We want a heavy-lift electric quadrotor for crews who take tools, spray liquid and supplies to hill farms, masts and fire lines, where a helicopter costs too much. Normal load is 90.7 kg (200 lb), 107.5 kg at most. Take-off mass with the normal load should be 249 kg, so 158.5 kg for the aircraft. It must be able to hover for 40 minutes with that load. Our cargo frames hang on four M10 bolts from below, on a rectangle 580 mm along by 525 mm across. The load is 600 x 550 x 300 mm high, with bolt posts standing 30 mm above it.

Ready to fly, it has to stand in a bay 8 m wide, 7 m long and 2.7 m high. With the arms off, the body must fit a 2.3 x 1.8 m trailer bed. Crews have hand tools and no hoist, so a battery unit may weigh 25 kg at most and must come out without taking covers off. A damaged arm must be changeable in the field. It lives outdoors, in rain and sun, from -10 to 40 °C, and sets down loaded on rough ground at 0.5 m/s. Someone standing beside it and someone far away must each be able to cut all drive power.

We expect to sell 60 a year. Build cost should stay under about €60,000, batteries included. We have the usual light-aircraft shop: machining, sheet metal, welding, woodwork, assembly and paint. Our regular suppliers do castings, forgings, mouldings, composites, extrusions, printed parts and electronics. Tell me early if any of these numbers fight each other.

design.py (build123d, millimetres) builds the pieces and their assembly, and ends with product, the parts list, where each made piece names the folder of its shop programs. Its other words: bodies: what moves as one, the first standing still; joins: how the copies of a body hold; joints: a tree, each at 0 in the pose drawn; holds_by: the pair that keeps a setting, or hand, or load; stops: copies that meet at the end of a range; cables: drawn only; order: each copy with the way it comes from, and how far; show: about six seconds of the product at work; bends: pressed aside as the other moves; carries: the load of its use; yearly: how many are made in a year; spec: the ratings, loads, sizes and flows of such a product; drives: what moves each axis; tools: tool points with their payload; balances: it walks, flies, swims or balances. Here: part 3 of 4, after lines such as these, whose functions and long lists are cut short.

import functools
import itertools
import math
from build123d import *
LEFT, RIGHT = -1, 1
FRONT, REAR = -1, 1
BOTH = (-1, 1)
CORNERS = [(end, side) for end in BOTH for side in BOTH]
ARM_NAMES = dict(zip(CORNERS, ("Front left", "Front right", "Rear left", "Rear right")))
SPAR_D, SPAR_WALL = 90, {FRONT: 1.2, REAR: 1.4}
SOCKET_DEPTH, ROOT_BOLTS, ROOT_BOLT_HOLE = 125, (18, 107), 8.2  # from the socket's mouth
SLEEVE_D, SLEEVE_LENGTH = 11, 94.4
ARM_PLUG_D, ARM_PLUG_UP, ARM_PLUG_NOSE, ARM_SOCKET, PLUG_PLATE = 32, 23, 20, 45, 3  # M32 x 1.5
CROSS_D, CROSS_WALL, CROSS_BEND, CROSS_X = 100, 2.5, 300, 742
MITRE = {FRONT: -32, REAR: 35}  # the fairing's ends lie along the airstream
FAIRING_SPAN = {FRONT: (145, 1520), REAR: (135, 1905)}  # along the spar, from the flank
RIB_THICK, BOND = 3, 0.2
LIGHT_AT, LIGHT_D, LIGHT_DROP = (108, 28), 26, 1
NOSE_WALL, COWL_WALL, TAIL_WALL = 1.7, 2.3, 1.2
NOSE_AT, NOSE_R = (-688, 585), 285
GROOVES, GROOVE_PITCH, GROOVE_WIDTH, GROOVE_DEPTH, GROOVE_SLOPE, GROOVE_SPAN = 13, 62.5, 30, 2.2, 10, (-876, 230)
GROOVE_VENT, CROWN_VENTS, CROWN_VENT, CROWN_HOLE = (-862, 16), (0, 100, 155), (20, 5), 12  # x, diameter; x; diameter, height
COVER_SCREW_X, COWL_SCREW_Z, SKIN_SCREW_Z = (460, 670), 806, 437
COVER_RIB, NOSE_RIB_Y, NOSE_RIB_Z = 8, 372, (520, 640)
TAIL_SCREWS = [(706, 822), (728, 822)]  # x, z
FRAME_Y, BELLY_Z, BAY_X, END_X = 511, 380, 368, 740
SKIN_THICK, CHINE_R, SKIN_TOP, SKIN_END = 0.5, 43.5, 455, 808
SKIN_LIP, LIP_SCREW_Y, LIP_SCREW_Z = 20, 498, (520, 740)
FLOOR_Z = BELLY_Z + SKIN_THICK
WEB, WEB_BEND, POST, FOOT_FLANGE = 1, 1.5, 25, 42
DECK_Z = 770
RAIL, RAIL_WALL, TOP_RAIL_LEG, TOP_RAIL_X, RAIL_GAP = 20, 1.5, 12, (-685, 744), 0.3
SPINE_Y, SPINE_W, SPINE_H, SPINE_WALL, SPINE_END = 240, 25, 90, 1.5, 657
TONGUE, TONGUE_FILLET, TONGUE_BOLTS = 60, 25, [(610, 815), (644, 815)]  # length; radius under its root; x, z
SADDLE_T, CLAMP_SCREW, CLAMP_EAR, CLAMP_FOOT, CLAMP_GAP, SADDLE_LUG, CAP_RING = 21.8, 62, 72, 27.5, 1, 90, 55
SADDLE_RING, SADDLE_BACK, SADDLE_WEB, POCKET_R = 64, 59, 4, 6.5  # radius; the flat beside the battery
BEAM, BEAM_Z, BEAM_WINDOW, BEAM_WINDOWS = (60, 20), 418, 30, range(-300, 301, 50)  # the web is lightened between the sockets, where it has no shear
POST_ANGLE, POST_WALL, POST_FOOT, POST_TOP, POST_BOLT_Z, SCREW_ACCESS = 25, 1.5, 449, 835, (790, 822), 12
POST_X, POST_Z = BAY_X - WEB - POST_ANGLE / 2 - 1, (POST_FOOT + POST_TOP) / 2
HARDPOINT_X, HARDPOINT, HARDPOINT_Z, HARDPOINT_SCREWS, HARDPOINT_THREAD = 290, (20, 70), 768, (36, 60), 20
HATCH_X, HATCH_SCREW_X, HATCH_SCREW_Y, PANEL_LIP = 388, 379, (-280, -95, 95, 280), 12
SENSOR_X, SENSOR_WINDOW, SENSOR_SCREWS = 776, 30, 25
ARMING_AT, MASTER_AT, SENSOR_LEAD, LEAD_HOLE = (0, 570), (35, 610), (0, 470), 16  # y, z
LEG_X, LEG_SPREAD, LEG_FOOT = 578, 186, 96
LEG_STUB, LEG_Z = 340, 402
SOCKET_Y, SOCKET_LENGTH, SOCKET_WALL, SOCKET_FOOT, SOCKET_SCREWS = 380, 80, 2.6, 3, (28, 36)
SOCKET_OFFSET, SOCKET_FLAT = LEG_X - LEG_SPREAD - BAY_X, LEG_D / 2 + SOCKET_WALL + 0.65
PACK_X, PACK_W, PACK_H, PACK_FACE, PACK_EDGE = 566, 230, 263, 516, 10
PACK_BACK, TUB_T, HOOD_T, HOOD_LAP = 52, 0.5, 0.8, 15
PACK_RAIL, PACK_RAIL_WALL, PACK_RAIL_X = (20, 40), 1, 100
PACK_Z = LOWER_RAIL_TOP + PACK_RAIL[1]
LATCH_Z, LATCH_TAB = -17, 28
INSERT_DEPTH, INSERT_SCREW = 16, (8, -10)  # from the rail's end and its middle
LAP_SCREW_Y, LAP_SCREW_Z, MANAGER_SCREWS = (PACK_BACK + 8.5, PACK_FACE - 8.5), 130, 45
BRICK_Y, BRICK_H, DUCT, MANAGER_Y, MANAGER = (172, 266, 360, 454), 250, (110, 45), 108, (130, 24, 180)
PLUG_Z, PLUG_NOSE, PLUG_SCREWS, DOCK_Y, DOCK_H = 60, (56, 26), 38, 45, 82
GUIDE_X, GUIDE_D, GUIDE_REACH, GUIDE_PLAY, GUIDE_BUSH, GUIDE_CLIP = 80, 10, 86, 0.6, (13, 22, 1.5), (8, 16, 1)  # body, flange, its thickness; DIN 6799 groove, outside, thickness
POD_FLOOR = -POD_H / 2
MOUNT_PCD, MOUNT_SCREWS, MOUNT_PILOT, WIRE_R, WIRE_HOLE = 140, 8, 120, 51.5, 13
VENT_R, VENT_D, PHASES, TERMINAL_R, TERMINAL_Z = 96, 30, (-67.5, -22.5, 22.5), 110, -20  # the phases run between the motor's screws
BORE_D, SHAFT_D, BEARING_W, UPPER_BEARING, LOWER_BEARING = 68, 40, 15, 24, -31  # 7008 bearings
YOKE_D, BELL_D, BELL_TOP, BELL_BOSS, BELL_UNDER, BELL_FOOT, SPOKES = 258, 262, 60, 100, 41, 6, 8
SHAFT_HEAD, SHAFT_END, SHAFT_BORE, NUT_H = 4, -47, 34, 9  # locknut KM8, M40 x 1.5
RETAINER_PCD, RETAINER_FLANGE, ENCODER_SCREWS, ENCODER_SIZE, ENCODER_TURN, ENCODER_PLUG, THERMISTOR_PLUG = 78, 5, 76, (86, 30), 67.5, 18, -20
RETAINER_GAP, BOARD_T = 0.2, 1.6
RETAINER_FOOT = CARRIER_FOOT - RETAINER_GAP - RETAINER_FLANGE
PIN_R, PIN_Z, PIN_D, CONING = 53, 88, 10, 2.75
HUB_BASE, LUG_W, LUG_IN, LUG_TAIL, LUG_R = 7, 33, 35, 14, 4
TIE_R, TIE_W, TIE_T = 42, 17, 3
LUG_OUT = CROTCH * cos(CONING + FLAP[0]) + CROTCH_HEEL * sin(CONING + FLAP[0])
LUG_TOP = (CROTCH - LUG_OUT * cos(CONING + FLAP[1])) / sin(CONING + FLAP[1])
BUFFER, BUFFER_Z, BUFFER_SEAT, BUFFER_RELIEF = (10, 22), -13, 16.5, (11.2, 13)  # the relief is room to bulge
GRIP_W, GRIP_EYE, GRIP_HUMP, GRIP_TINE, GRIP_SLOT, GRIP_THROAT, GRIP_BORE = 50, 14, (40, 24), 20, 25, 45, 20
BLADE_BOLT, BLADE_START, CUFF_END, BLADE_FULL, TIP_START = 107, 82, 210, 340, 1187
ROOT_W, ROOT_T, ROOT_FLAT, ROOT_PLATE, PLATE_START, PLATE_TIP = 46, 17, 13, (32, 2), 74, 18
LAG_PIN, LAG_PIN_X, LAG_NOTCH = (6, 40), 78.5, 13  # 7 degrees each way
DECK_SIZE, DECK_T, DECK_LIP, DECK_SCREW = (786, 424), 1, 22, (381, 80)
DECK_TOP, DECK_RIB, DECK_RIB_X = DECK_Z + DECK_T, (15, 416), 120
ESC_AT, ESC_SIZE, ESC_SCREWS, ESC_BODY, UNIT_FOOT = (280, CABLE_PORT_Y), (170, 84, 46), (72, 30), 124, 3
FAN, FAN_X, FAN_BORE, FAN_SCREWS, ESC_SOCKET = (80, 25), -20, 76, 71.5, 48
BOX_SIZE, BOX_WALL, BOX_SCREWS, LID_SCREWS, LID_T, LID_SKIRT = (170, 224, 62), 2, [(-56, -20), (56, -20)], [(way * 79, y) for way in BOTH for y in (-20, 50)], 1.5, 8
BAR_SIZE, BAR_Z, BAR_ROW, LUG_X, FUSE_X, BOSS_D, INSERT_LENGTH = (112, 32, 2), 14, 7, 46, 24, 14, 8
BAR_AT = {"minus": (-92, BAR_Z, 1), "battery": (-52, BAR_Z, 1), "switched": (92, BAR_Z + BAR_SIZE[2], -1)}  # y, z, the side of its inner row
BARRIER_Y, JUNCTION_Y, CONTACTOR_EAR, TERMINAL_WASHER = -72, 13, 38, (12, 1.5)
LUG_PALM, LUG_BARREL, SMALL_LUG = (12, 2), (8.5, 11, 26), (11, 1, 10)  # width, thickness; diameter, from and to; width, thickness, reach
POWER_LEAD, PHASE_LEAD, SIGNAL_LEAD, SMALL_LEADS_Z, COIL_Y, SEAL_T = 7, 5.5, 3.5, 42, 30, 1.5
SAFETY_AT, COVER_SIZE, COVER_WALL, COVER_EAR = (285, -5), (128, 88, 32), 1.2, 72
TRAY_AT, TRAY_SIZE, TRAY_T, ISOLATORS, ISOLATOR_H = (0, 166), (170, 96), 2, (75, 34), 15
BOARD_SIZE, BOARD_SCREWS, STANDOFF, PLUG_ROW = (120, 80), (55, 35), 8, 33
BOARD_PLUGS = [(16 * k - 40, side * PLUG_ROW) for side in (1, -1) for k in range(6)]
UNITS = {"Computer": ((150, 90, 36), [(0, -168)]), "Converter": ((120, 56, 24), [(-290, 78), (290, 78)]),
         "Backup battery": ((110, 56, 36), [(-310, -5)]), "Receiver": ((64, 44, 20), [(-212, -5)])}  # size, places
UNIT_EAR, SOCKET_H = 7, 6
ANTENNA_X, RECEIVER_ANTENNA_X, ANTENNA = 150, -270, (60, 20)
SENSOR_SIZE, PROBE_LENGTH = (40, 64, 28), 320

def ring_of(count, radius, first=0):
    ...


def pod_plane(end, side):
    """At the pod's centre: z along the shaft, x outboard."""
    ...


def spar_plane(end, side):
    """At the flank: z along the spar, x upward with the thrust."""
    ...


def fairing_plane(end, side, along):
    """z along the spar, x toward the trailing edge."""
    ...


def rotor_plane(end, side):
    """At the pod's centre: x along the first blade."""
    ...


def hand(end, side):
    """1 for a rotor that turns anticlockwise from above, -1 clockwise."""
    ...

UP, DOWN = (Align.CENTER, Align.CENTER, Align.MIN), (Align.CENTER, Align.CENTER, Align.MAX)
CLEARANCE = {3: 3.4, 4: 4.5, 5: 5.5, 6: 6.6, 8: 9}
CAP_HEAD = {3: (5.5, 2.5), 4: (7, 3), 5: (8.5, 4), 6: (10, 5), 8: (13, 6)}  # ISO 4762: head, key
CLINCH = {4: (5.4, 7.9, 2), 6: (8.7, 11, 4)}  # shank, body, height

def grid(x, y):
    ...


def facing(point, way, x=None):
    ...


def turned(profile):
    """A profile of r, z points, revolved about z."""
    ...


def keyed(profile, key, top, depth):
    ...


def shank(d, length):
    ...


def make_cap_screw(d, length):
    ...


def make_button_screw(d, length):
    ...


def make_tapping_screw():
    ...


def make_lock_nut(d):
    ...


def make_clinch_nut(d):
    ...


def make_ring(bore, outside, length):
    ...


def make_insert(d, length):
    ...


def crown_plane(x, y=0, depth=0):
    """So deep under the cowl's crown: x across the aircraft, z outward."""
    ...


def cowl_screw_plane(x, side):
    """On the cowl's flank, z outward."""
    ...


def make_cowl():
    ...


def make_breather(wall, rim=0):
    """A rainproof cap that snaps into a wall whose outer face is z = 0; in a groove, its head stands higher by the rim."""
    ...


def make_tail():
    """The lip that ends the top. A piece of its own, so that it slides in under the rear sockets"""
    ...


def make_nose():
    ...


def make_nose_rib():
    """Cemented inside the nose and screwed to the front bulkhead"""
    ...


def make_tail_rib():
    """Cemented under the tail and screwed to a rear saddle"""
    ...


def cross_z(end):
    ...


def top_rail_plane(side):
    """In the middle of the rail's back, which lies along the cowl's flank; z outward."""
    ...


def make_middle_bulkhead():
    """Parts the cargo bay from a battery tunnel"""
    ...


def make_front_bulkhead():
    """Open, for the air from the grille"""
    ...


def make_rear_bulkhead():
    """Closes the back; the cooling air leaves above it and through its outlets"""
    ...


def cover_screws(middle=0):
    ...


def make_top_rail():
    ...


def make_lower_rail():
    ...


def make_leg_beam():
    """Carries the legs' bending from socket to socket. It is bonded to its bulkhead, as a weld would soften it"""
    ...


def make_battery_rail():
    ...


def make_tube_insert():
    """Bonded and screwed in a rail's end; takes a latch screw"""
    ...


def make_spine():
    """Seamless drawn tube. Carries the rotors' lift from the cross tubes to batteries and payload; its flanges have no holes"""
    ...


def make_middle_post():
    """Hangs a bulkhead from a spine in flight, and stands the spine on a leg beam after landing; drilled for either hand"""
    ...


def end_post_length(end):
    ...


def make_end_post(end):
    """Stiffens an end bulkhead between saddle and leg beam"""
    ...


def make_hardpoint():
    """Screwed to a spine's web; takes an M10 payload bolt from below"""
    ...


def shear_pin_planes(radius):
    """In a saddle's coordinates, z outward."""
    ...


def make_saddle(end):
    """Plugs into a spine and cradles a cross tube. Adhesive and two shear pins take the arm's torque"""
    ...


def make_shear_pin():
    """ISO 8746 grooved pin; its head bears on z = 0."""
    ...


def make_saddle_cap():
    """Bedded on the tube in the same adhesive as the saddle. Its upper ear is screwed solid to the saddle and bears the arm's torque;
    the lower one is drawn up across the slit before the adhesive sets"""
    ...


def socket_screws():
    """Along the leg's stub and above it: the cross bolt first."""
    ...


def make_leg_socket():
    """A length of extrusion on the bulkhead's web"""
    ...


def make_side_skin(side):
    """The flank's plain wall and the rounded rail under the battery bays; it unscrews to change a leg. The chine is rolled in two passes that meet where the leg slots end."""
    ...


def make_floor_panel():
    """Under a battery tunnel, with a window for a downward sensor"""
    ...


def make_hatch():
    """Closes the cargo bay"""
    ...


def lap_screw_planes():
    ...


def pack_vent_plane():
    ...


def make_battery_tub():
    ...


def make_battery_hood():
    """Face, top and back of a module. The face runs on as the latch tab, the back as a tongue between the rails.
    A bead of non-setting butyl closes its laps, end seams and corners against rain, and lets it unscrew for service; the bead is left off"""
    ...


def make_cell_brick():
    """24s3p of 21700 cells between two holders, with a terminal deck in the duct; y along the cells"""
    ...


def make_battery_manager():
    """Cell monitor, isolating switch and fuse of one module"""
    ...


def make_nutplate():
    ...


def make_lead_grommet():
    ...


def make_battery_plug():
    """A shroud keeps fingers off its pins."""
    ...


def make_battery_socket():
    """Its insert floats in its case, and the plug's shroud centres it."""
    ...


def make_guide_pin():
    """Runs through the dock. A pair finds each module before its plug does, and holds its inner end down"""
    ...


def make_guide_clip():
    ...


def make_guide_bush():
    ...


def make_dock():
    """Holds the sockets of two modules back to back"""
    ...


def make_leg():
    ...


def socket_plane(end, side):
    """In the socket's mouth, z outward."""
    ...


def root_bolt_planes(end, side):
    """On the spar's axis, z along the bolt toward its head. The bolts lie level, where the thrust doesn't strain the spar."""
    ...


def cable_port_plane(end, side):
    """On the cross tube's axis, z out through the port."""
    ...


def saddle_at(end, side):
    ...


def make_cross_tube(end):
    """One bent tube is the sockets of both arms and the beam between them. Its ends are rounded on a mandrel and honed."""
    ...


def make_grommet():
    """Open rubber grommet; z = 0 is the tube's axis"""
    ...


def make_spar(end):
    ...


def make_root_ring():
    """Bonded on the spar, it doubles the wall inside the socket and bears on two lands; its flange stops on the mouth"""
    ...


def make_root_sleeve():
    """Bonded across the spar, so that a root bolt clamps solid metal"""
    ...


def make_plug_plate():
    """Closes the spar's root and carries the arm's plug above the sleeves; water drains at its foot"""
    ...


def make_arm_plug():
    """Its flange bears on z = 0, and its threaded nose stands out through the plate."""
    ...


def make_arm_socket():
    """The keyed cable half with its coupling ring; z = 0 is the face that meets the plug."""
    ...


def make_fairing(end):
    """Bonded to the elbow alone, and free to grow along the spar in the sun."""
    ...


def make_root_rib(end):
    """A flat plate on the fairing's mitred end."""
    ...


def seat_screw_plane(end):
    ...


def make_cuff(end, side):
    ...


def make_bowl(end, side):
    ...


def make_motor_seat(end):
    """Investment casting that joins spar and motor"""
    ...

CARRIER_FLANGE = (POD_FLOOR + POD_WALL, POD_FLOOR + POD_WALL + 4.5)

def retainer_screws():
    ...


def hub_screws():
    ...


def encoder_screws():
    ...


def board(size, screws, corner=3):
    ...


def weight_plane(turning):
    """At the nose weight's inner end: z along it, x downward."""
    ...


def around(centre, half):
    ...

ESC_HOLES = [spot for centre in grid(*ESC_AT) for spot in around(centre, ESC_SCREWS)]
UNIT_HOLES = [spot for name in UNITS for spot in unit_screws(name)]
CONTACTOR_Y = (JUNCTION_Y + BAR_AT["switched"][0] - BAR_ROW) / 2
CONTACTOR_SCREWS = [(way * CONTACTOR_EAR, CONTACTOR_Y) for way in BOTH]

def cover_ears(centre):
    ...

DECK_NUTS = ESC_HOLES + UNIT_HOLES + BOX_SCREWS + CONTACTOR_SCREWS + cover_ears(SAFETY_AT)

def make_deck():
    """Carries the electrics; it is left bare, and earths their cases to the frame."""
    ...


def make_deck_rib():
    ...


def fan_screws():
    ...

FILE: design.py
def make_speed_controller():
    """Sealed below. Its fan blows down between covered fins, which are open to the rear only."""
    long, wide, high = ESC_SIZE
    with BuildPart() as unit:
        with BuildSketch():
            RectangleRounded(long, wide, 5)
            with Locations(*grid(*ESC_SCREWS)):
                Circle(CLEARANCE[4] / 2, mode=Mode.SUBTRACT)
        extrude(amount=UNIT_FOOT)
        Box(ESC_BODY, wide, high, align=UP)
        with Locations((2, 0, high - 1)):
            with GridLocations(1, 6, 1, 11):
                Box(ESC_BODY, 4.5, 17, align=DOWN, mode=Mode.SUBTRACT)
        with Locations((FAN_X, 0, high)):
            Hole(FAN_BORE / 2, 3)
        with Locations(*[(x, y, high) for x, y in fan_screws()]):
            Hole(2, 8)
        with Locations((ESC_SOCKET, 0, high)):
            Box(14, 36, SOCKET_H, align=UP)
    return unit.part


def make_fan():
    wide, high = FAN
    with BuildPart() as fan:
        add(plate((wide, wide), 4, high, {FAN_BORE: [(0, 0)], CLEARANCE[4]: grid(FAN_SCREWS / 2, FAN_SCREWS / 2)}))
        Cylinder(17, high - 1, align=UP)
        with PolarLocations(FAN_BORE / 4, 4, 45):
            Box(FAN_BORE / 2 + 2, 3, 2.5, align=UP)
        with PolarLocations(26, 7):
            with Locations((0, 0, 14)):
                Box(21, 18, 1.2, rotation=(40, 0, 0))
    return fan.part


def make_unit(name):
    """A cased unit with a mounting ear at each end and its sockets on top."""
    long, wide, high = UNITS[name][0]
    with BuildPart() as unit:
        with BuildSketch():
            RectangleRounded(long, wide, 4)
            with GridLocations(long - 2 * UNIT_EAR, 1, 2, 1):
                Circle(CLEARANCE[4] / 2, mode=Mode.SUBTRACT)
        extrude(amount=UNIT_FOOT)
        with BuildSketch():
            RectangleRounded(long - 4 * UNIT_EAR, wide, 3)
        extrude(amount=high)
        Box(long / 2, 14, high + SOCKET_H, align=UP)
    return unit.part


def bar_point(bar, x, row):
    """x, y and the level of the bar's top; row 1 is the inner one."""
    y, z, inward = BAR_AT[bar]
    return x, y + row * inward * BAR_ROW, z + BAR_SIZE[2]


BAR_LUGS, BAR_TAPS, BAR_FEET = [(end * LUG_X, row) for end, row in CORNERS], [(x, 1) for x in (-FUSE_X, 0, FUSE_X)], [(end * FUSE_X, -1) for end in BOTH]
BAR_NUTS = {"minus": BAR_LUGS + BAR_TAPS[::2], "battery": BAR_LUGS + BAR_TAPS, "switched": BAR_LUGS}


def junction(x):
    """Where a fuse's far blade lies: on the contactor, or on a boss."""
    return x, JUNCTION_Y, BAR_Z + BAR_SIZE[2]


def box_feet():
    return [(x, y, z - BAR_SIZE[2]) for x, y, z in (bar_point(bar, *foot) for bar in BAR_AT for foot in BAR_FEET)]


def terminals():
    """x, y and the level of what each screw clamps: one lug, or two back to back on the minus bar; a fuse's blade; the switched bar on the contactor."""
    on = lambda spot, stack: (spot[0], spot[1], spot[2] + stack)
    return ([on(bar_point(bar, *spot), LUG_PALM[1] * (2 if bar == "minus" else 1)) for bar in BAR_AT for spot in BAR_LUGS]
            + [on(bar_point("minus", *spot), SMALL_LUG[1]) for spot in BAR_TAPS[::2]] + [on(bar_point("battery", *spot), BAR_SIZE[2]) for spot in BAR_TAPS]
            + [on(junction(x), BAR_SIZE[2] + SMALL_LUG[1] * bool(x)) for x, _ in BAR_TAPS] + [bar_point("switched", 0, 1)])


def lead_at(bar, row, lower=False):
    """y and z of a lug's lead."""
    _, y, z = bar_point(bar, 0, row)
    return y, z + LUG_PALM[1] * (bar == "minus") + LUG_BARREL[0] / 2 * (-1 if lower else 1)


def box_leads():
    """Those through each end wall, by diameter."""
    heavy = [lead_at(bar, row) for bar in BAR_AT for row in BOTH] + [lead_at("minus", row, lower=True) for row in BOTH]
    return {POWER_LEAD: heavy, SIGNAL_LEAD: [(y, SMALL_LEADS_Z) for y in (bar_point("minus", 0, 1)[1], JUNCTION_Y, COIL_Y)]}


def make_power_box():
    """Insulates the busbars, the fuses and the contactor, with a wall between the poles and a drain on each side of it. No clamp of the main circuit runs through its plastic."""
    long, wide, high = BOX_SIZE
    bosses = [(*spot, BOSS_D, 6) for spot in (junction(-FUSE_X), junction(FUSE_X))] + [(*spot, 11, 4) for spot in box_feet() + [(*spot, high) for spot in LID_SCREWS]]
    with BuildPart() as box:
        with BuildSketch():
            RectangleRounded(long, wide, 4)
        extrude(amount=high)
        offset(amount=-BOX_WALL, openings=box.faces().sort_by(Axis.Z)[-1])
        with Locations((0, BARRIER_Y)):
            Box(long - BOX_WALL, 1.5, high / 2, align=UP)
        for x, y, top, d, thread in bosses:
            with Locations((x, y, top)):
                Cylinder(d / 2, top, align=DOWN)
                Hole(thread / 2 + 0.5, INSERT_LENGTH + 2.5)
        with Locations(*BOX_SCREWS, *CONTACTOR_SCREWS):
            Hole(CLEARANCE[4] / 2)
        for end in BOTH:
            with BuildSketch(Plane.YZ.offset(end * long / 2)):
                for bar in BAR_AT:
                    with Locations((BAR_AT[bar][0], BAR_Z + 4 + 2 * (bar != "minus"))):
                        RectangleRounded(27, 20, 4)
                with Locations(*box_leads()[SIGNAL_LEAD][:3 if end == REAR else 2]):
                    Circle(SMALL_LUG[0] / 2 + 0.5)
            extrude(amount=BOX_WALL + 0.1, both=True, mode=Mode.SUBTRACT)
            with Locations(Plane((0, end * wide / 2, BOX_WALL + 1.6), z_dir=(0, 1, 0))):
                Cylinder(1.5, 3 * BOX_WALL, mode=Mode.SUBTRACT)
    return box.part


def plate(size, corner, thick, holes):
    with BuildPart() as flat:
        with BuildSketch():
            RectangleRounded(*size[:2], corner)
            for d, spots in holes.items():
                with Locations(*spots):
                    Circle(d / 2, mode=Mode.SUBTRACT)
        extrude(amount=thick)
    return flat.part


def make_power_lid():
    """Its skirt laps over the box's walls and sheds rain."""
    inside = [size + 0.8 for size in BOX_SIZE[:2]]
    with BuildPart() as lid:
        add(plate([size + 2 * LID_T for size in inside], 4.4 + LID_T, LID_T, {CLEARANCE[4]: LID_SCREWS}))
        with BuildSketch():
            RectangleRounded(*[size + 2 * LID_T for size in inside], 4.4 + LID_T)
            RectangleRounded(*inside, 4.4, mode=Mode.SUBTRACT)
        extrude(amount=-LID_SKIRT)
    return lid.part


def make_power_seal():
    """Bonded over an end wall's windows; it stretches over the lugs and grips the leads."""
    middle = (BOX_SIZE[2] - LID_SKIRT) / 2
    with BuildPart() as seal:
        with Locations((0, middle)):
            add(plate((BOX_SIZE[1] - 8, 2 * middle - 2), 3, SEAL_T, {d: [(y, z - middle) for y, z in spots] for d, spots in box_leads().items()}))
    return seal.part


def make_busbar():
    spots = lambda holes: [(x, row * BAR_ROW) for x, row in holes]
    return plate(BAR_SIZE, 3, BAR_SIZE[2], {CLINCH[6][0]: spots(BAR_LUGS + BAR_TAPS), CLEARANCE[4]: spots(BAR_FEET)})


def make_terminal_screw():
    """M6 x 12 with a captive conical spring washer, pressed flat; z = 0 is the washer's underside."""
    (head, key), (washer, thick) = CAP_HEAD[6], TERMINAL_WASHER
    return keyed(shank(6, 12 - thick) + [(washer / 2, 0), (washer / 2, thick), (head / 2, thick), (head / 2, thick + 5.4), (0.45 * head, thick + 6), (0, thick + 6)], key, thick + 6, 3.3)


def make_lug():
    """Crimped on a 16 mm2 lead; z = 0 is its palm's flat face."""
    (wide, thick), (d, start, finish) = LUG_PALM, LUG_BARREL
    with BuildPart() as lug:
        with Locations((start / 2 - 2.5, 0)):
            add(plate((start + 9, wide), 3, thick, {CLEARANCE[6]: [(2.5 - start / 2, 0)]}))
        with Locations(Plane((start, 0, d / 2 + 0.01), z_dir=(1, 0, 0))):
            Cylinder(d / 2, finish - start, align=UP)
    return lug.part


def make_small_lug():
    """An angled ring terminal."""
    wide, thick, reach = SMALL_LUG
    with BuildPart() as lug:
        with Locations((reach / 2 - 1.5, 0)):
            add(plate((reach + 8, wide), 3, thick, {CLEARANCE[6]: [(1.5 - reach / 2, 0)]}))
        with Locations((reach, 0)):
            Cylinder(2.2, 9, align=UP)
    return lug.part


def make_tray():
    return plate(TRAY_SIZE, 8, TRAY_T, {CLEARANCE[4]: grid(*ISOLATORS), 4.2: grid(*BOARD_SCREWS), CLINCH[4][0]: cover_ears((0, 0))})


def make_fuse(body, blade):
    """Bolted blade fuse; z = 0 is the underside of its blades."""
    span = JUNCTION_Y - bar_point("battery", 0, 1)[1]
    with BuildPart() as fuse:
        add(plate((blade, span + blade), 3, BAR_SIZE[2], {CLEARANCE[6]: [(0, way * span / 2) for way in BOTH]}))
        with Locations(Plane((0, 0, 1), z_dir=(0, 1, 0))):
            Cylinder(body / 2, 38)
    return fuse.part


def contactor_posts():
    """The tops of its two terminals."""
    return [(0, way * (CONTACTOR_Y - JUNCTION_Y), junction(0)[2] - BOX_WALL) for way in BOTH]


def make_contactor():
    with BuildPart() as contactor:
        add(plate((2 * CONTACTOR_EAR + 12, 14), 4, UNIT_FOOT, {CLEARANCE[4]: [(x, 0) for x, _ in CONTACTOR_SCREWS]}))
        with BuildSketch():
            RectangleRounded(60, 52, 6)
        extrude(amount=54)
        _, reach, top = contactor_posts()[1]
        Box(16, 2 * reach + 15, top, align=UP)
        with Locations(*contactor_posts()):
            Hole(3, 10)
    return contactor.part


def make_isolator():
    return turned([(0, 6), (2, 6), (2, 0), (7.5, 0), (7.5, ISOLATOR_H), (2, ISOLATOR_H), (2, ISOLATOR_H - 6), (0, ISOLATOR_H - 6)])


def make_flight_board():
    return board(BOARD_SIZE, grid(*BOARD_SCREWS))


def make_safety_board():
    return board(BOARD_SIZE, grid(*BOARD_SCREWS))


def make_board_cover():
    """Keeps rain and ram air off a board; its leads pass through two slots in the roof."""
    long, wide, high = COVER_SIZE
    with BuildPart() as cover:
        with BuildSketch():
            RectangleRounded(long, wide, 5)
        extrude(amount=high)
        offset(amount=-COVER_WALL, openings=cover.faces().sort_by(Axis.Z)[0])
        with BuildSketch():
            RectangleRounded(2 * COVER_EAR + 14, 16, 5)
            Rectangle(long - COVER_WALL, wide, mode=Mode.SUBTRACT)
            with Locations(*cover_ears((0, 0))):
                Circle(CLEARANCE[4] / 2, mode=Mode.SUBTRACT)
        extrude(amount=UNIT_FOOT)
        with BuildSketch(Plane.XY.offset(high)):
            with GridLocations(1, 2 * PLUG_ROW, 1, 2):
                SlotOverall(96, 8)
        extrude(amount=-COVER_WALL, mode=Mode.SUBTRACT)
    return cover.part


def make_lead_seal():
    """Bonded over a slot; the leads' contacts are pushed through it before their housings go on."""
    return plate((106, 17), 4, SEAL_T, {SIGNAL_LEAD: [(x, 0) for x, _ in BOARD_PLUGS[:6]]})


def make_antenna():
    with BuildPart() as puck:
        Cylinder(ANTENNA[0] / 2, ANTENNA[1], align=UP)
        fillet(puck.edges().sort_by(Axis.Z)[-1], 8)
    return puck.part


def make_sensor():
    """A downward camera or rangefinder; its lens stands in the floor's window."""
    with BuildPart() as sensor:
        with BuildSketch():
            RectangleRounded(*SENSOR_SIZE[:2], 4)
        extrude(amount=SENSOR_SIZE[2])
        Cylinder(SENSOR_WINDOW / 2 - 1, 1, align=DOWN)
        with Locations(*[(0, side * SENSOR_SCREWS) for side in BOTH]):
            Cylinder(2, 8, align=UP, mode=Mode.SUBTRACT)
    return sensor.part


def make_probe():
    """Pitot tube on a panel thread, with its pressure sensor behind; it stands out through the grille, with its static ports in free air"""
    return turned([(0, -28), (12, -28), (12, 0), (5, 0), (5, 10), (3, 12), (3, PROBE_LENGTH - 3), (1.5, PROBE_LENGTH), (0, PROBE_LENGTH)])


def make_arming_plug():
    """Panel socket with its plug in place; z = 0 is the panel's outer face."""
    return turned([(0, -20), (11, -20), (11, 0), (15, 0), (15, 4), (10, 4), (10, 24), (13, 26), (13, 32), (0, 32)])


def make_master_switch():
    """z = 0 is the panel's outer face."""
    with BuildPart() as switch:
        add(turned([(0, -34), (10, -34), (10, -20), (11, -20), (11, 0), (14.5, 0), (14.5, 6), (11, 8), (0, 8)]))
        Box(6, 22, 22, align=UP)
    return switch.part


def make_panel_nut(d, flats, high):
    with BuildPart() as nut:
        with BuildSketch():
            RegularPolygon(flats / 2, 6, major_radius=False)
            Circle(d / 2, mode=Mode.SUBTRACT)
        extrude(amount=high)
    return nut.part

# ---------------------------------------------------------------- where the copies stand

X, Y, Z = Vector(1, 0, 0), Vector(0, 1, 0), Vector(0, 0, 1)


def each(place, **choices):
    """A tag and a location for every combination of the function's arguments; an argument is -1 or 1 unless listed."""
    choices.setdefault("blade", range(3))
    words = place.__code__.co_varnames[:place.__code__.co_argcount]
    tags = [dict(zip(words, values)) for values in itertools.product(*[choices.get(word, BOTH) for word in words])]
    return [(tag, place(**tag)) for tag in tags]


def only(copies, **wanted):
    return [(tag, place) for tag, place in copies if all(tag.get(word, value) == value for word, value in wanted.items())]


def handed(copies, turning):
    return [(tag, place) for tag, place in copies if hand(tag["end"], tag["side"]) == turning]


def moved(copies, shift):
    return [(tag, place * shift) for tag, place in copies]


def under(z):
    """Facing down from a level."""
    return Pos(0, 0, z) * Rot(180, 0, 0)


def web_at(end, x):
    return facing((end * (x - WEB), 0, 0), X * end, Y * end)


def end_post_at(end, side):
    return facing((end * (END_X - WEB), side * (SPINE_Y - POST_ANGLE / 2), POST_FOOT + end_post_length(end) / 2), Z * (-end * side), X * -end)


def stub_x(end, stub):
    return end * (LEG_X + stub * LEG_SPREAD)

def socket_screw_at(end, side, stub, spot, out):
    """So far out from the bulkhead's outer face."""
    return facing((stub_x(end, stub) + end * (out - SOCKET_OFFSET), side * SOCKET_Y + spot[0], LEG_Z + spot[1]), X * end)


def rail_end_at(end, side, way):
    return facing((end * PACK_X + way * PACK_RAIL_X, side * FRAME_Y, PACK_Z - PACK_RAIL[1] / 2), Y * side, X * -side)


def through_spine(x, z, side, out):
    return facing((x, side * (SPINE_Y + out), z), Y * side)


def pack_at(end, side):
    return Pos(end * PACK_X, 0, PACK_Z) * Rot(0, 0, 90 - 90 * side)


def plug_at(end, side):
    return pack_at(end, side) * facing((0, PACK_BACK + HOOD_T, PLUG_Z), -Y, X)


def socket_at(end, side):
    return pack_at(end, side) * facing((0, DOCK_Y - WEB, PLUG_Z), Y, X)


def guide_at(end, side, way, y):
    """On a guide pin, z outward and x downward."""
    return pack_at(end, side) * facing((way * side * GUIDE_X, y, PLUG_Z), Y, -Z)


def on_deck(spot, z=0):
    return Pos(spot[0], spot[1], DECK_TOP + z)


def in_box(spot):
    return on_deck(spot, spot[2])


def lug_at(bar, end, row, lower=False):
    return in_box(bar_point(bar, end * LUG_X, row)) * Pos(0, 0, LUG_PALM[1] * (bar == "minus")) * Rot(0, 0, 90 - 90 * end) * Rot(180 * lower, 0, 0)


def small_lug_at(end, pole):
    """The minus lug points inward and the plus one outward."""
    spot = in_box(bar_point("minus", end * FUSE_X, 1)) if pole < 0 else in_box(junction(end * FUSE_X)) * Pos(0, 0, BAR_SIZE[2])
    return spot * Rot(0, 0, 90 - 90 * end * pole)


def pod_at(end, side, z=0):
    return pod_plane(end, side).location * Pos(0, 0, z)


def arm_plug_at(end, side):
    """On the plate's outer face, z into the cross tube."""
    return socket_plane(end, side).location * Pos(ARM_PLUG_UP, 0) * under(PLUG_PLATE - SOCKET_DEPTH)


def rotor_at(end, side, z=0):
    return rotor_plane(end, side).location * Pos(0, 0, z)


def bell_at(end, side):
    """Of its three ways on the hub, the one whose windows lie over the motor screws."""
    pod, first = pod_plane(end, side), rotor_plane(end, side).x_dir
    angle, window = math.degrees(math.atan2(first.dot(pod.y_dir), first.dot(pod.x_dir))), 360 / SPOKES
    return rotor_at(end, side) * Rot(0, 0, min((0, 120, 240), key=lambda turn: abs((angle + turn + window / 2) % window - window / 2)))


def pin_at(end, side, blade):
    return rotor_at(end, side) * Rot(0, 0, 120 * blade) * Pos(PIN_R, 0, PIN_Z)


def grip_at(end, side, blade):
    return pin_at(end, side, blade) * Rot(0, -CONING, 0)


def root_face_at(end, side, blade, way, out):
    return grip_at(end, side, blade) * facing((0, 0, way * (ROOT_FLAT / 2 + out)), Z * way, X)


def light_at(side):
    return pod_at(FRONT, side) * Pos(LIGHT_AT[0], -side * LIGHT_AT[1], POD_FLOOR - LIGHT_DROP)


def unit_places(name):
    return each(lambda spot: on_deck(spot), spot=UNITS[name][1])


COVER_X = cover_screws()
TRAY_TOP = ISOLATOR_H + TRAY_T
WASHER, BOARD_UNDER = (6.6, 22, 2), RETAINER_FOOT - BOARD_T
PODS, GRIPS = each(lambda end, side: pod_at(end, side)), each(lambda end, side, blade: grip_at(end, side, blade))
SPARS = each(lambda end, side: spar_plane(end, side).location)
SOCKETS, ARM_PLUGS = each(lambda end, side: socket_plane(end, side).location), each(lambda end, side: arm_plug_at(end, side))
FAIRINGS = each(lambda end, side: fairing_plane(end, side, FAIRING_SPAN[end][0]).location)
COWL_SCREWS = each(lambda side, x: cowl_screw_plane(x, side).location, x=COVER_X)
SKIN_SCREWS = each(lambda side, x: facing((x, side * FRAME_Y, SKIN_SCREW_Z), Y * side), x=COVER_X)
TONGUE_HOLES = each(lambda end, side, spot: through_spine(end * spot[0], spot[1], side, 0), spot=TONGUE_BOLTS)
POST_BOLTS = each(lambda end, side, z: through_spine(end * POST_X, z, side, 0), z=POST_BOLT_Z)
ROOT_HOLES = each(lambda end, side, hole: root_bolt_planes(end, side)[hole].location, hole=(0, 1))
HATCH_HOLES = each(lambda end, y: Pos(end * HATCH_SCREW_X, y, 0), y=HATCH_SCREW_Y)
LIP_HOLES = each(lambda end, side, z: facing((end * BAY_X, side * LIP_SCREW_Y, z), X * end), z=LIP_SCREW_Z)
DECK_HOLES = each(lambda end, side: Pos(end * DECK_SCREW[0], side * DECK_SCREW[1], 0))
ISOLATOR_SPOTS = each(lambda spot: on_deck(spot), spot=around(TRAY_AT, ISOLATORS))
TRAY_POSTS = each(lambda spot: on_deck(spot, ISOLATOR_H), spot=around(TRAY_AT, BOARD_SCREWS))
DECK_POSTS = each(lambda spot: on_deck(spot, -DECK_T), spot=around(SAFETY_AT, BOARD_SCREWS))
COVERS = each(lambda board: on_deck(TRAY_AT, TRAY_TOP) if board < 0 else on_deck(SAFETY_AT))
CONTROLLERS = each(lambda end, side: on_deck((end * ESC_AT[0], side * ESC_AT[1])))
FUSE_Y = (JUNCTION_Y + bar_point("battery", 0, 1)[1]) / 2
SENSOR_HOLES = each(lambda end, side: Pos(end * SENSOR_X, side * SENSOR_SCREWS, 0))
LAP_SCREWS = each(lambda end, side, hole: pack_at(end, side) * lap_screw_planes()[hole].location, hole=range(4))
HERE = [({}, Location())]

PLACES = {
    # Frame
    "Middle bulkhead": each(lambda end, stub: web_at(end, BAY_X), stub=[-1]),
    "Front bulkhead": each(lambda end, stub: web_at(end, END_X), end=[FRONT], stub=[1]),
    "Rear bulkhead": each(lambda end, stub: web_at(end, END_X), end=[REAR], stub=[1]),
    "Lower rail": each(lambda side: facing((0, side * FRAME_Y, SKIN_SCREW_Z), Y * -side, X)),
    "Top rail": each(lambda side: top_rail_plane(side).location * under(0)),
    "Battery rail": each(lambda end, way: Pos(end * PACK_X + way * PACK_RAIL_X, 0, PACK_Z - PACK_RAIL[1] / 2) * Rot(0, 0, 90 * way)),
    "Tube insert": each(lambda end, side, way: rail_end_at(end, side, way)),
    "Insert screw": each(lambda end, side, way: facing((end * PACK_X + way * (PACK_RAIL_X - PACK_RAIL[0] / 2), side * (FRAME_Y - INSERT_SCREW[0]), PACK_Z - PACK_RAIL[1] / 2 + INSERT_SCREW[1]), X * -way)),
    "Dock": each(lambda end: pack_at(end, RIGHT)),
    "Guide pin": each(lambda end, way: guide_at(end, RIGHT, way, 0)),
    "Guide clip": each(lambda end, side, way: guide_at(end, side, way, DOCK_Y + 0.05)),
    "Middle post": each(lambda end, side: facing((end * (BAY_X - WEB), side * (SPINE_Y + SPINE_W / 2), POST_Z), Z * (-end * side), X * -end)),
    "Front post": each(lambda end, side, stub: end_post_at(end, side), end=[FRONT], stub=[1]),
    "Rear post": each(lambda end, side, stub: end_post_at(end, side), end=[REAR], stub=[1]),
    "Leg beam": each(lambda end, stub: facing((stub_x(end, stub) - end * (SOCKET_OFFSET + WEB), 0, BEAM_Z), X * -end, Y * -end)),
    "Spine": each(lambda side: Pos(0, side * SPINE_Y, DECK_Z + SPINE_H / 2) * Rot(0, 0, 90 - 90 * side)),
    "Post bolt": moved(POST_BOLTS, under(SPINE_W / 2 - SPINE_WALL)),
    "Post nut": moved(POST_BOLTS, Pos(0, 0, SPINE_W / 2 + POST_WALL)),
    "Hardpoint": each(lambda end, side: Pos(end * HARDPOINT_X, side * (SPINE_Y + (SPINE_W + HARDPOINT[0]) / 2), HARDPOINT_Z) * Rot(0, 0, 90 - 90 * side)),
    "Hardpoint screw": each(lambda end, side, z: through_spine(end * HARDPOINT_X, HARDPOINT_Z + z, side, 0) * under(SPINE_W / 2 - SPINE_WALL), z=HARDPOINT_SCREWS),
    "Front saddle": each(lambda end, side: saddle_at(end, side), end=[FRONT]),
    "Rear saddle": each(lambda end, side: saddle_at(end, side), end=[REAR]),
    "Saddle bolt": moved(TONGUE_HOLES, Pos(0, 0, SPINE_W / 2)),
    "Saddle nut": moved(TONGUE_HOLES, under(-SPINE_W / 2)),
    "Bulkhead screw": each(lambda end, side: facing((end * END_X, side * SPINE_Y, cross_z(end) - SADDLE_LUG), X * end)),
    "Front cross tube": [({"end": FRONT}, Location())],
    "Rear cross tube": [({"end": REAR}, Location())],
    "Saddle cap": each(lambda end, side: saddle_at(end, side)),
    "Clamp screw": each(lambda end, side, way: saddle_at(end, side) * facing((CLAMP_FOOT, way * CLAMP_SCREW, 0), X)),
    "Shear pin": each(lambda end, side, pin: saddle_at(end, side) * shear_pin_planes(SADDLE_RING)[pin].location, pin=(0, 1)),
    "Grommet": each(lambda end, side: cable_port_plane(end, side).location),
    "Lead grommet": each(lambda end, stub: facing((end * END_X, *SENSOR_LEAD), X * end), stub=[1]),
    "Rail nut": moved(SKIN_SCREWS, under(-RAIL_WALL)),
    "Top rail nut": moved(COWL_SCREWS, under(-COWL_WALL - RAIL_GAP - RAIL_WALL)),
    "Beam nut": each(lambda end, side, stub, spot: socket_screw_at(end, side, stub, spot, -WEB - RAIL_WALL) * under(0), spot=socket_screws()),
    "Flange nut": moved(HATCH_HOLES, Pos(0, 0, FLOOR_Z + WEB)) + moved(DECK_HOLES, under(DECK_Z - WEB)) + LIP_HOLES,
    # Legs and belly
    "Leg socket": each(lambda end, side, stub: facing((stub_x(end, stub), side * SOCKET_Y, LEG_Z), Y * -end, X * end)),
    "Socket screw": each(lambda end, side, stub, spot: socket_screw_at(end, side, stub, spot, SOCKET_FOOT), spot=socket_screws()[1:]),
    "Leg": each(lambda end, side: Pos(end * LEG_X, 0, 0) * Rot(0, 0, 90 + 90 * side)),
    "Leg bolt": each(lambda end, side, stub: socket_screw_at(end, side, stub, (0, 0), SOCKET_OFFSET + SOCKET_FLAT)),
    "Left skin": [({"side": LEFT}, Location())],
    "Right skin": [({"side": RIGHT}, Location())],
    "Lip screw": moved(LIP_HOLES, under(-WEB - 0.1 - SKIN_THICK)),
    "Floor panel": each(lambda end: Pos(0, 0, BELLY_Z) * Rot(0, 0, 90 - 90 * end)),
    "Hatch": [({}, Pos(0, 0, BELLY_Z))],
    "Hatch screw": moved(HATCH_HOLES, under(BELLY_Z)),
    # Covers
    "Cowl": HERE,
    "Breather": each(lambda x: crown_plane(x, 0, GROOVE_DEPTH).location, x=CROWN_VENTS),
    "Nose": HERE,
    "Tail": HERE,
    "Nose rib": each(lambda side: facing((0, side * NOSE_RIB_Y + COVER_RIB / 2, 0), -Y, X)),
    "Nose screw": each(lambda side, z: facing((WEB - END_X, side * NOSE_RIB_Y, z), X), z=NOSE_RIB_Z),
    "Tail rib": each(lambda side: facing((0, side * (SPINE_Y + SADDLE_T / 2 + COVER_RIB / 2) + COVER_RIB / 2, 0), -Y, X)),
    "Tail screw": each(lambda side, spot: through_spine(*spot, side, SADDLE_T / 2 + COVER_RIB), spot=TAIL_SCREWS),
    "Cowl washer": COWL_SCREWS,
    "Cowl screw": moved(COWL_SCREWS, Pos(0, 0, WASHER[2])),
    "Skin washer": moved(SKIN_SCREWS, Pos(0, 0, SKIN_THICK)),
    "Skin screw": moved(SKIN_SCREWS, Pos(0, 0, SKIN_THICK + WASHER[2])),
    # Batteries
    "Battery tub": each(lambda end, side: pack_at(end, side)),
    "Battery hood": each(lambda end, side: pack_at(end, side)),
    "Guide bush": each(lambda end, side, way: guide_at(end, side, way, PACK_BACK) * under(0)),
    "Pack breather": each(lambda end, side: pack_at(end, side) * pack_vent_plane().location),
    "Cell brick": each(lambda end, side, y: pack_at(end, side) * Pos(0, y, TUB_T), y=BRICK_Y),
    "Battery manager": each(lambda end, side: pack_at(end, side) * Pos(0, MANAGER_Y, TUB_T)),
    "Manager screw": each(lambda end, side, way: pack_at(end, side) * Pos(way * MANAGER_SCREWS, MANAGER_Y) * under(0)),
    "Nutplate": moved(LAP_SCREWS, under(-HOOD_T - 0.1 - TUB_T)),
    "Lap screw": LAP_SCREWS,
    "Battery plug": each(lambda end, side: plug_at(end, side)),
    "Plug screw": each(lambda end, side, way: plug_at(end, side) * Pos(way * PLUG_SCREWS, 0, HOOD_T)),
    "Battery socket": each(lambda end, side: socket_at(end, side)),
    "Dock screw": each(lambda end, side, way: socket_at(end, side) * Pos(way * PLUG_SCREWS, 0, WEB)),
    "Latch screw": each(lambda end, side, way: rail_end_at(end, side, way) * Pos(0, PACK_RAIL[1] / 2 + LATCH_Z, PACK_FACE - FRAME_Y)),
    # Deck
    "Deck": [({}, Pos(0, 0, DECK_Z))],
    "Deck rib": each(lambda way: facing((way * DECK_RIB_X, 0, DECK_Z), Y * way, X * way)),
    "Deck screw": moved(DECK_HOLES, Pos(0, 0, DECK_TOP)),
    "Deck nut": each(lambda spot: on_deck(spot) * under(-DECK_T), spot=DECK_NUTS),
    "Speed controller": CONTROLLERS,
    "Fan": moved(CONTROLLERS, Pos(FAN_X, 0, ESC_SIZE[2])),
    "Fan screw": [copy for spot in fan_screws() for copy in moved(CONTROLLERS, Pos(*spot, ESC_SIZE[2] + FAN[1]))],
    **{name: unit_places(name) for name in UNITS},
    "Unit screw": each(lambda spot: on_deck(spot, UNIT_FOOT), spot=ESC_HOLES + UNIT_HOLES) + each(lambda spot: on_deck(spot, BOX_WALL), spot=BOX_SCREWS),
    "Power box": [({}, on_deck((0, 0)))],
    "Terminal insert": each(lambda end: in_box(junction(end * FUSE_X))),
    "Bar insert": each(lambda spot: in_box(spot), spot=box_feet()),
    "Lid insert": each(lambda spot: on_deck(spot, BOX_SIZE[2]), spot=LID_SCREWS),
    "Power seal": each(lambda end: on_deck((end * (BOX_SIZE[0] + SEAL_T) / 2 - SEAL_T / 2, 0)) * facing((0, 0, 0), X, Y)),
    "Busbar": each(lambda bar: on_deck((0, BAR_AT[bar][0]), BAR_AT[bar][1]) * Rot(0, 0, 90 - 90 * BAR_AT[bar][2]), bar=BAR_AT),
    "Bar nut": [({"bar": bar}, in_box(bar_point(bar, *spot)) * under(-BAR_SIZE[2])) for bar, spots in BAR_NUTS.items() for spot in spots],
    "Bar screw": each(lambda spot: on_deck(spot, spot[2] + BAR_SIZE[2]), spot=box_feet()),
    "Contactor": [({}, on_deck((0, CONTACTOR_Y), BOX_WALL))],
    "Contactor screw": each(lambda spot: on_deck(spot, BOX_WALL + UNIT_FOOT), spot=CONTACTOR_SCREWS),
    "Fuse": [({}, on_deck((0, FUSE_Y), BAR_Z + BAR_SIZE[2]))],
    "Converter fuse": each(lambda end: on_deck((end * FUSE_X, FUSE_Y), BAR_Z + BAR_SIZE[2])),
    "Lug": each(lambda end, row, lower: lug_at("minus", end, row, lower), lower=[True]) + each(lambda bar, end, row, lower: lug_at(bar, end, row), bar=BAR_AT, lower=[False]),
    "Small lug": each(lambda end, pole: small_lug_at(end, pole)),
    "Terminal screw": each(lambda spot: in_box(spot), spot=terminals()),
    "Power lid": [({}, on_deck((0, 0), BOX_SIZE[2]))],
    "Lid screw": each(lambda spot: on_deck(spot, BOX_SIZE[2] + LID_T), spot=LID_SCREWS),
    "Isolator": ISOLATOR_SPOTS,
    "Isolator screw": moved(ISOLATOR_SPOTS, under(-DECK_T)),
    "Tray": [({}, on_deck(TRAY_AT, ISOLATOR_H))],
    "Tray screw": moved(ISOLATOR_SPOTS, Pos(0, 0, TRAY_TOP)),
    "Tray standoff": TRAY_POSTS,
    "Tray nut": each(lambda spot: on_deck(spot) * under(ISOLATOR_H), spot=cover_ears(TRAY_AT)),
    "Deck standoff": DECK_POSTS,
    "Flight board": [({}, on_deck(TRAY_AT, ISOLATOR_H + STANDOFF))],
    "Safety board": [({}, on_deck(SAFETY_AT, STANDOFF - DECK_T))],
    "Board screw": moved(TRAY_POSTS + DECK_POSTS, Pos(0, 0, STANDOFF + BOARD_T)),
    "Board cover": COVERS,
    "Lead seal": [copy for side in BOTH for copy in moved(COVERS, Pos(0, side * PLUG_ROW, COVER_SIZE[2]))],
    "Cover screw": [copy for spot in cover_ears((0, 0)) for copy in moved(COVERS, Pos(*spot, UNIT_FOOT))],
    "Satellite antenna": each(lambda end, side: Pos(end * ANTENNA_X, side * SPINE_Y, DECK_Z + SPINE_H), side=[RIGHT]),
    "Cellular antenna": each(lambda end, side: Pos(end * ANTENNA_X, side * SPINE_Y, DECK_Z + SPINE_H), side=[LEFT]),
    "Receiver antenna": [({"side": LEFT}, Pos(RECEIVER_ANTENNA_X, LEFT * SPINE_Y, DECK_Z + SPINE_H))],
    "Camera": each(lambda end: Pos(end * SENSOR_X, 0, FLOOR_Z), end=[FRONT]),
    "Rangefinder": each(lambda end: Pos(end * SENSOR_X, 0, FLOOR_Z), end=[REAR]),
    "Sensor screw": moved(SENSOR_HOLES, under(BELLY_Z)),
    "Airspeed probe": [({}, facing((WEB - END_X, 0, NOSE_AT[1]), -X))],
    "Probe nut": [({}, facing((-END_X, 0, NOSE_AT[1]), -X))],
    "Arming plug": [({}, facing((END_X, *ARMING_AT), X))],
    "Arming nut": [({}, facing((END_X - WEB, *ARMING_AT), -X))],
    "Master switch": [({}, facing((END_X, *MASTER_AT), X))],
    "Switch nut": [({}, facing((END_X - WEB, *MASTER_AT), -X))],
    # Arms
    **{f"{word} {name}": only(copies, end=end) for word, end in (("Front", FRONT), ("Rear", REAR))
       for name, copies in (("spar", SPARS), ("fairing", FAIRINGS), ("motor seat", PODS), ("root rib", moved(FAIRINGS, Rot(0, -MITRE[end], 0) * Pos(0, 0, -RIB_THICK))))},
    **{f"{name} {half}": only(PODS, end=end, side=side) for (end, side), name in ARM_NAMES.items() for half in ("cuff", "bowl")},
    "Root ring": SOCKETS,
    "Plug plate": moved(SOCKETS, Pos(0, 0, -SOCKET_DEPTH)),
    "Arm plug": ARM_PLUGS,
    "Arm plug nut": moved(ARM_PLUGS, Pos(0, 0, PLUG_PLATE)),
    "Arm socket": moved(ARM_PLUGS, Pos(0, 0, ARM_PLUG_NOSE)),
    "Root sleeve": moved(ROOT_HOLES, Pos(0, 0, -SLEEVE_LENGTH / 2)),
    "Root bolt": moved(ROOT_HOLES, Pos(0, 0, CROSS_D / 2)),
    "Root nut": moved(ROOT_HOLES, under(-CROSS_D / 2)),
    "Seat screw": each(lambda end, side: pod_at(end, side) * seat_screw_plane(end).location * Pos(0, 0, SPAR_D / 2)),
    "Position light": each(lambda end, side: light_at(side), end=[FRONT]),
    # Motors
    "Pod": PODS,
    "Long carrier": only(PODS, end=FRONT),
    "Stator carrier": only(PODS, end=REAR),
    "Wire bush": each(lambda end, side, angle: pod_at(end, side) * Rot(0, 0, angle) * Pos(WIRE_R, 0, CARRIER_FLANGE[1]), angle=PHASES),
    "Long stator": only(PODS, end=FRONT),
    "Stator": only(PODS, end=REAR),
    "Motor screw": each(lambda end, side, spot: pod_at(end, side) * Pos(*spot, CARRIER_FLANGE[1]), spot=ring_of(MOUNT_SCREWS, MOUNT_PCD / 2)),
    "Bearing outer": each(lambda end, side, z: pod_at(end, side, z), z=(UPPER_BEARING, LOWER_BEARING)),
    "Outer spacer": moved(PODS, Pos(0, 0, LOWER_BEARING + BEARING_W)),
    "Retainer": PODS,
    "Retainer screw": each(lambda end, side, spot: pod_at(end, side) * Pos(*spot) * under(RETAINER_FOOT), spot=retainer_screws()),
    "Encoder board": moved(PODS, Pos(0, 0, BOARD_UNDER) * Rot(0, 0, ENCODER_TURN)),
    "Encoder screw": each(lambda end, side, spot: pod_at(end, side) * Pos(*spot) * under(BOARD_UNDER), spot=encoder_screws()),
    # Rotors
    "Bearing inner": each(lambda end, side, z: rotor_at(end, side, z), z=(UPPER_BEARING, LOWER_BEARING)),
    "Inner spacer": each(lambda end, side: rotor_at(end, side, LOWER_BEARING + BEARING_W)),
    "Shaft collar": each(lambda end, side: rotor_at(end, side, UPPER_BEARING + BEARING_W)),
    "Shaft": each(lambda end, side: rotor_at(end, side)),
    "Shaft nut": each(lambda end, side: rotor_at(end, side, LOWER_BEARING)),
    "Encoder magnet": each(lambda end, side: rotor_at(end, side, SHAFT_END - 1.5)),
    "Bell": each(lambda end, side: bell_at(end, side)),
    "Long magnet ring": each(lambda end, side: bell_at(end, side), end=[FRONT]),
    "Magnet ring": each(lambda end, side: bell_at(end, side), end=[REAR]),
    "Hub": each(lambda end, side: rotor_at(end, side)),
    "Hub screw": each(lambda end, side, spot: rotor_at(end, side) * Pos(*spot, BELL_TOP + HUB_BASE), spot=hub_screws()),
    "Tie plate": each(lambda end, side: rotor_at(end, side, PIN_Z + LUG_TOP)),
    "Tie screw": each(lambda end, side, spot: rotor_at(end, side) * Pos(*spot, PIN_Z + LUG_TOP + TIE_T), spot=ring_of(3, TIE_R)),
    "Flap bush": each(lambda end, side, blade, way: pin_at(end, side, blade) * facing((0, way * LUG_W / 2, 0), Y * way)),
    "Droop buffer": each(lambda end, side, blade: pin_at(end, side, blade) * facing((LUG_OUT - BUFFER_SEAT, 0, BUFFER_Z), X)),
    # Blades
    "Grip": GRIPS,
    "Flap pin": moved(GRIPS, facing((0, GRIP_W / 2, 0), Y)),
    "Flap nut": moved(GRIPS, facing((0, -GRIP_W / 2, 0), -Y)),
    "Blade CCW": handed(GRIPS, 1),
    "Blade CW": handed(GRIPS, -1),
    "Nose weight": each(lambda end, side, blade: grip_at(end, side, blade) * weight_plane(hand(end, side)).location),
    "Root plate": each(lambda end, side, blade, way: root_face_at(end, side, blade, way, 0)),
    "Root bush": moved(GRIPS, Pos(BLADE_BOLT, 0, 0)),
    "Friction washer": each(lambda end, side, blade, way: root_face_at(end, side, blade, way, ROOT_PLATE[1]) * Pos(BLADE_BOLT, 0, 0)),
    "Lag pin": moved(GRIPS, Pos(LAG_PIN_X, 0, -LAG_PIN[1] / 2)),
    "Blade bolt": moved(GRIPS, Pos(BLADE_BOLT, 0, GRIP_TINE)),
    "Blade nut": moved(GRIPS, Pos(BLADE_BOLT, 0, 0) * under(-GRIP_TINE)),
}


def placed(name, piece):
    return [place * piece for _, place in PLACES[name]]


if __name__ == "__main__":
    assembly = Compound(children=[
        *placed("Middle bulkhead", make_middle_bulkhead()),  # Middle bulkhead
        *placed("Front bulkhead", make_front_bulkhead()),  # Front bulkhead
        *placed("Rear bulkhead", make_rear_bulkhead()),  # Rear bulkhead
        *placed("Lower rail", make_lower_rail()),  # Lower rail
        *placed("Top rail", make_top_rail()),  # Top rail
        *placed("Battery rail", make_battery_rail()),  # Battery rail
        *placed("Tube insert", make_tube_insert()),  # Tube insert
        *placed("Insert screw", make_button_screw(4, 6)),  # Insert screw
        *placed("Dock", make_dock()),  # Dock
        *placed("Guide pin", make_guide_pin()),  # Guide pin
        *placed("Guide clip", make_guide_clip()),  # Guide clip
        *placed("Middle post", make_middle_post()),  # Middle post
        *placed("Front post", make_end_post(FRONT)),  # Front post
        *placed("Rear post", make_end_post(REAR)),  # Rear post
        *placed("Leg beam", make_leg_beam()),  # Leg beam
        *placed("Spine", make_spine()),  # Spine
        *placed("Post bolt", make_cap_screw(6, 12)),  # Post bolt
        *placed("Post nut", make_lock_nut(6)),  # Post nut
        *placed("Hardpoint", make_hardpoint()),  # Hardpoint
        *placed("Hardpoint screw", make_cap_screw(6, 12)),  # Hardpoint screw
        *placed("Front saddle", make_saddle(FRONT)),  # Front saddle
        *placed("Rear saddle", make_saddle(REAR)),  # Rear saddle
        *placed("Saddle bolt", make_cap_screw(8, 40)),  # Saddle bolt
        *placed("Saddle nut", make_lock_nut(8)),  # Saddle nut
        *placed("Bulkhead screw", make_cap_screw(6, 12)),  # Bulkhead screw
        *placed("Front cross tube", make_cross_tube(FRONT)),  # Front cross tube
        *placed("Rear cross tube", make_cross_tube(REAR)),  # Rear cross tube
        *placed("Saddle cap", make_saddle_cap()),  # Saddle cap
        *placed("Clamp screw", make_cap_screw(8, 40)),  # Clamp screw
        *placed("Shear pin", make_shear_pin()),  # Shear pin
        *placed("Grommet", make_grommet()),  # Grommet
        *placed("Lead grommet", make_lead_grommet()),  # Lead grommet
        *placed("Rail nut", make_clinch_nut(6)),  # Rail nut
        *placed("Top rail nut", make_clinch_nut(6)),  # Top rail nut
        *placed("Beam nut", make_clinch_nut(6)),  # Beam nut
        *placed("Flange nut", make_clinch_nut(4)),  # Flange nut
        *placed("Leg socket", make_leg_socket()),  # Leg socket
        *placed("Socket screw", make_cap_screw(6, 12)),  # Socket screw
        *placed("Leg", make_leg()),  # Leg
        *placed("Leg bolt", make_cap_screw(6, 50)),  # Leg bolt
        *placed("Left skin", make_side_skin(LEFT)),  # Left skin
        *placed("Right skin", make_side_skin(RIGHT)),  # Right skin
        *placed("Lip screw", make_button_screw(4, 6)),  # Lip screw
        *placed("Floor panel", make_floor_panel()),  # Floor panel
        *placed("Hatch", make_hatch()),  # Hatch
        *placed("Hatch screw", make_button_screw(4, 6)),  # Hatch screw
        *placed("Cowl", make_cowl()),  # Cowl
        *placed("Breather", make_breather(COWL_WALL, 1.4)),  # Breather
        *placed("Nose", make_nose()),  # Nose
        *placed("Tail", make_tail()),  # Tail
        *placed("Nose rib", make_nose_rib()),  # Nose rib
        *placed("Nose screw", make_tapping_screw()),  # Nose screw
        *placed("Tail rib", make_tail_rib()),  # Tail rib
        *placed("Tail screw", make_cap_screw(5, 20)),  # Tail screw
        *placed("Cowl washer", make_ring(*WASHER)),  # Cowl washer
        *placed("Cowl screw", make_cap_screw(6, 12)),  # Cowl screw
        *placed("Skin washer", make_ring(*WASHER)),  # Skin washer
        *placed("Skin screw", make_cap_screw(6, 12)),  # Skin screw
        *placed("Battery tub", make_battery_tub()),  # Battery tub
        *placed("Battery hood", make_battery_hood()),  # Battery hood
        *placed("Guide bush", make_guide_bush()),  # Guide bush
        *placed("Pack breather", make_breather(HOOD_T)),  # Pack breather
        *placed("Cell brick", make_cell_brick()),  # Cell brick
        *placed("Battery manager", make_battery_manager()),  # Battery manager
        *placed("Manager screw", make_button_screw(4, 8)),  # Manager screw
        *placed("Nutplate", make_nutplate()),  # Nutplate
        *placed("Lap screw", make_button_screw(4, 6)),  # Lap screw
        *placed("Battery plug", make_battery_plug()),  # Battery plug
        *placed("Plug screw", make_button_screw(4, 8)),  # Plug screw
        *placed("Battery socket", make_battery_socket()),  # Battery socket
        *placed("Dock screw", make_button_screw(4, 8)),  # Dock screw
        *placed("Latch screw", make_cap_screw(6, 16)),  # Latch screw
        *placed("Deck", make_deck()),  # Deck
        *placed("Deck rib", make_deck_rib()),  # Deck rib
        *placed("Deck screw", make_button_screw(4, 6)),  # Deck screw
        *placed("Deck nut", make_clinch_nut(4)),  # Deck nut
        *placed("Speed controller", make_speed_controller()),  # Speed controller
        *placed("Fan", make_fan()),  # Fan
        *placed("Fan screw", make_cap_screw(4, 30)),  # Fan screw
        *placed("Computer", make_unit("Computer")),  # Computer
        *placed("Converter", make_unit("Converter")),  # Converter
        *placed("Backup battery", make_unit("Backup battery")),  # Backup battery
        *placed("Receiver", make_unit("Receiver")),  # Receiver
        *placed("Unit screw", make_button_screw(4, 8)),  # Unit screw
        *placed("Power box", make_power_box()),  # Power box
        *placed("Terminal insert", make_insert(6, INSERT_LENGTH)),  # Terminal insert
        *placed("Bar insert", make_insert(4, INSERT_LENGTH)),  # Bar insert
        *placed("Lid insert", make_insert(4, INSERT_LENGTH)),  # Lid insert
        *placed("Power seal", make_power_seal()),  # Power seal
        *placed("Busbar", make_busbar()),  # Busbar
        *placed("Bar nut", make_clinch_nut(6)),  # Bar nut
        *placed("Bar screw", make_button_screw(4, 8)),  # Bar screw
        *placed("Contactor", make_contactor()),  # Contactor
        *placed("Contactor screw", make_button_screw(4, 10)),  # Contactor screw
        *placed("Fuse", make_fuse(25, 18)),  # Fuse
        *placed("Converter fuse", make_fuse(14, 12)),  # Converter fuse

        *placed("Lug", make_lug()),  # Lug
        *placed("Small lug", make_small_lug()),  # Small lug
        *placed("Terminal screw", make_terminal_screw()),  # Terminal screw
        *placed("Power lid", make_power_lid()),  # Power lid
        *placed("Lid screw", make_button_screw(4, 8)),  # Lid screw
        *placed("Isolator", make_isolator()),  # Isolator
        *placed("Isolator screw", make_button_screw(4, 6)),  # Isolator screw
        *placed("Tray", make_tray()),  # Tray
        *placed("Tray screw", make_button_screw(4, 6)),  # Tray screw
        *placed("Tray standoff", make_ring(3, 4.2, STANDOFF)),  # Tray standoff
        *placed("Tray nut", make_clinch_nut(4)),  # Tray nut
        *placed("Deck standoff", make_ring(3, 4.2, STANDOFF)),  # Deck standoff
        *placed("Flight board", make_flight_board()),  # Flight board
        *placed("Safety board", make_safety_board()),  # Safety board
        *placed("Board screw", make_cap_screw(3, 6)),  # Board screw
        *placed("Board cover", make_board_cover()),  # Board cover
        *placed("Lead seal", make_lead_seal()),  # Lead seal
        *placed("Cover screw", make_button_screw(4, 8)),  # Cover screw
        *placed("Satellite antenna", make_antenna()),  # Satellite antenna
        *placed("Cellular antenna", make_antenna()),  # Cellular antenna
        *placed("Receiver antenna", make_antenna()),  # Receiver antenna
        *placed("Camera", make_sensor()),  # Camera
        *placed("Rangefinder", make_sensor()),  # Rangefinder
        *placed("Sensor screw", make_button_screw(4, 6)),  # Sensor screw
        *placed("Airspeed probe", make_probe()),  # Airspeed probe
        *placed("Probe nut", make_panel_nut(10, 16, 5)),  # Probe nut
        *placed("Arming plug", make_arming_plug()),  # Arming plug
        *placed("Arming nut", make_panel_nut(22, 27, 4)),  # Arming nut
        *placed("Master switch", make_master_switch()),  # Master switch
        *placed("Switch nut", make_panel_nut(22, 27, 4)),  # Switch nut
        *placed("Front spar", make_spar(FRONT)),  # Front spar
        *placed("Rear spar", make_spar(REAR)),  # Rear spar
        *placed("Front fairing", make_fairing(FRONT)),  # Front fairing
        *placed("Rear fairing", make_fairing(REAR)),  # Rear fairing
        *placed("Front motor seat", make_motor_seat(FRONT)),  # Front motor seat
        *placed("Rear motor seat", make_motor_seat(REAR)),  # Rear motor seat
        *placed("Front root rib", make_root_rib(FRONT)),  # Front root rib
        *placed("Rear root rib", make_root_rib(REAR)),  # Rear root rib
        *placed("Front left cuff", make_cuff(FRONT, LEFT)),  # Front left cuff
        *placed("Front left bowl", make_bowl(FRONT, LEFT)),  # Front left bowl
        *placed("Front right cuff", make_cuff(FRONT, RIGHT)),  # Front right cuff
        *placed("Front right bowl", make_bowl(FRONT, RIGHT)),  # Front right bowl
        *placed("Rear left cuff", make_cuff(REAR, LEFT)),  # Rear left cuff
        *placed("Rear left bowl", make_bowl(REAR, LEFT)),  # Rear left bowl
        *placed("Rear right cuff", make_cuff(REAR, RIGHT)),  # Rear right cuff
        *placed("Rear right bowl", make_bowl(REAR, RIGHT)),  # Rear right bowl
        *placed("Root ring", make_root_ring()),  # Root ring
        *placed("Plug plate", make_plug_plate()),  # Plug plate
        *placed("Arm plug", make_arm_plug()),  # Arm plug
        *placed("Arm plug nut", make_panel_nut(ARM_PLUG_D, 36, 4)),  # Arm plug nut
        *placed("Arm socket", make_arm_socket()),  # Arm socket
        *placed("Root sleeve", make_root_sleeve()),  # Root sleeve
        *placed("Root bolt", make_cap_screw(8, 110)),  # Root bolt
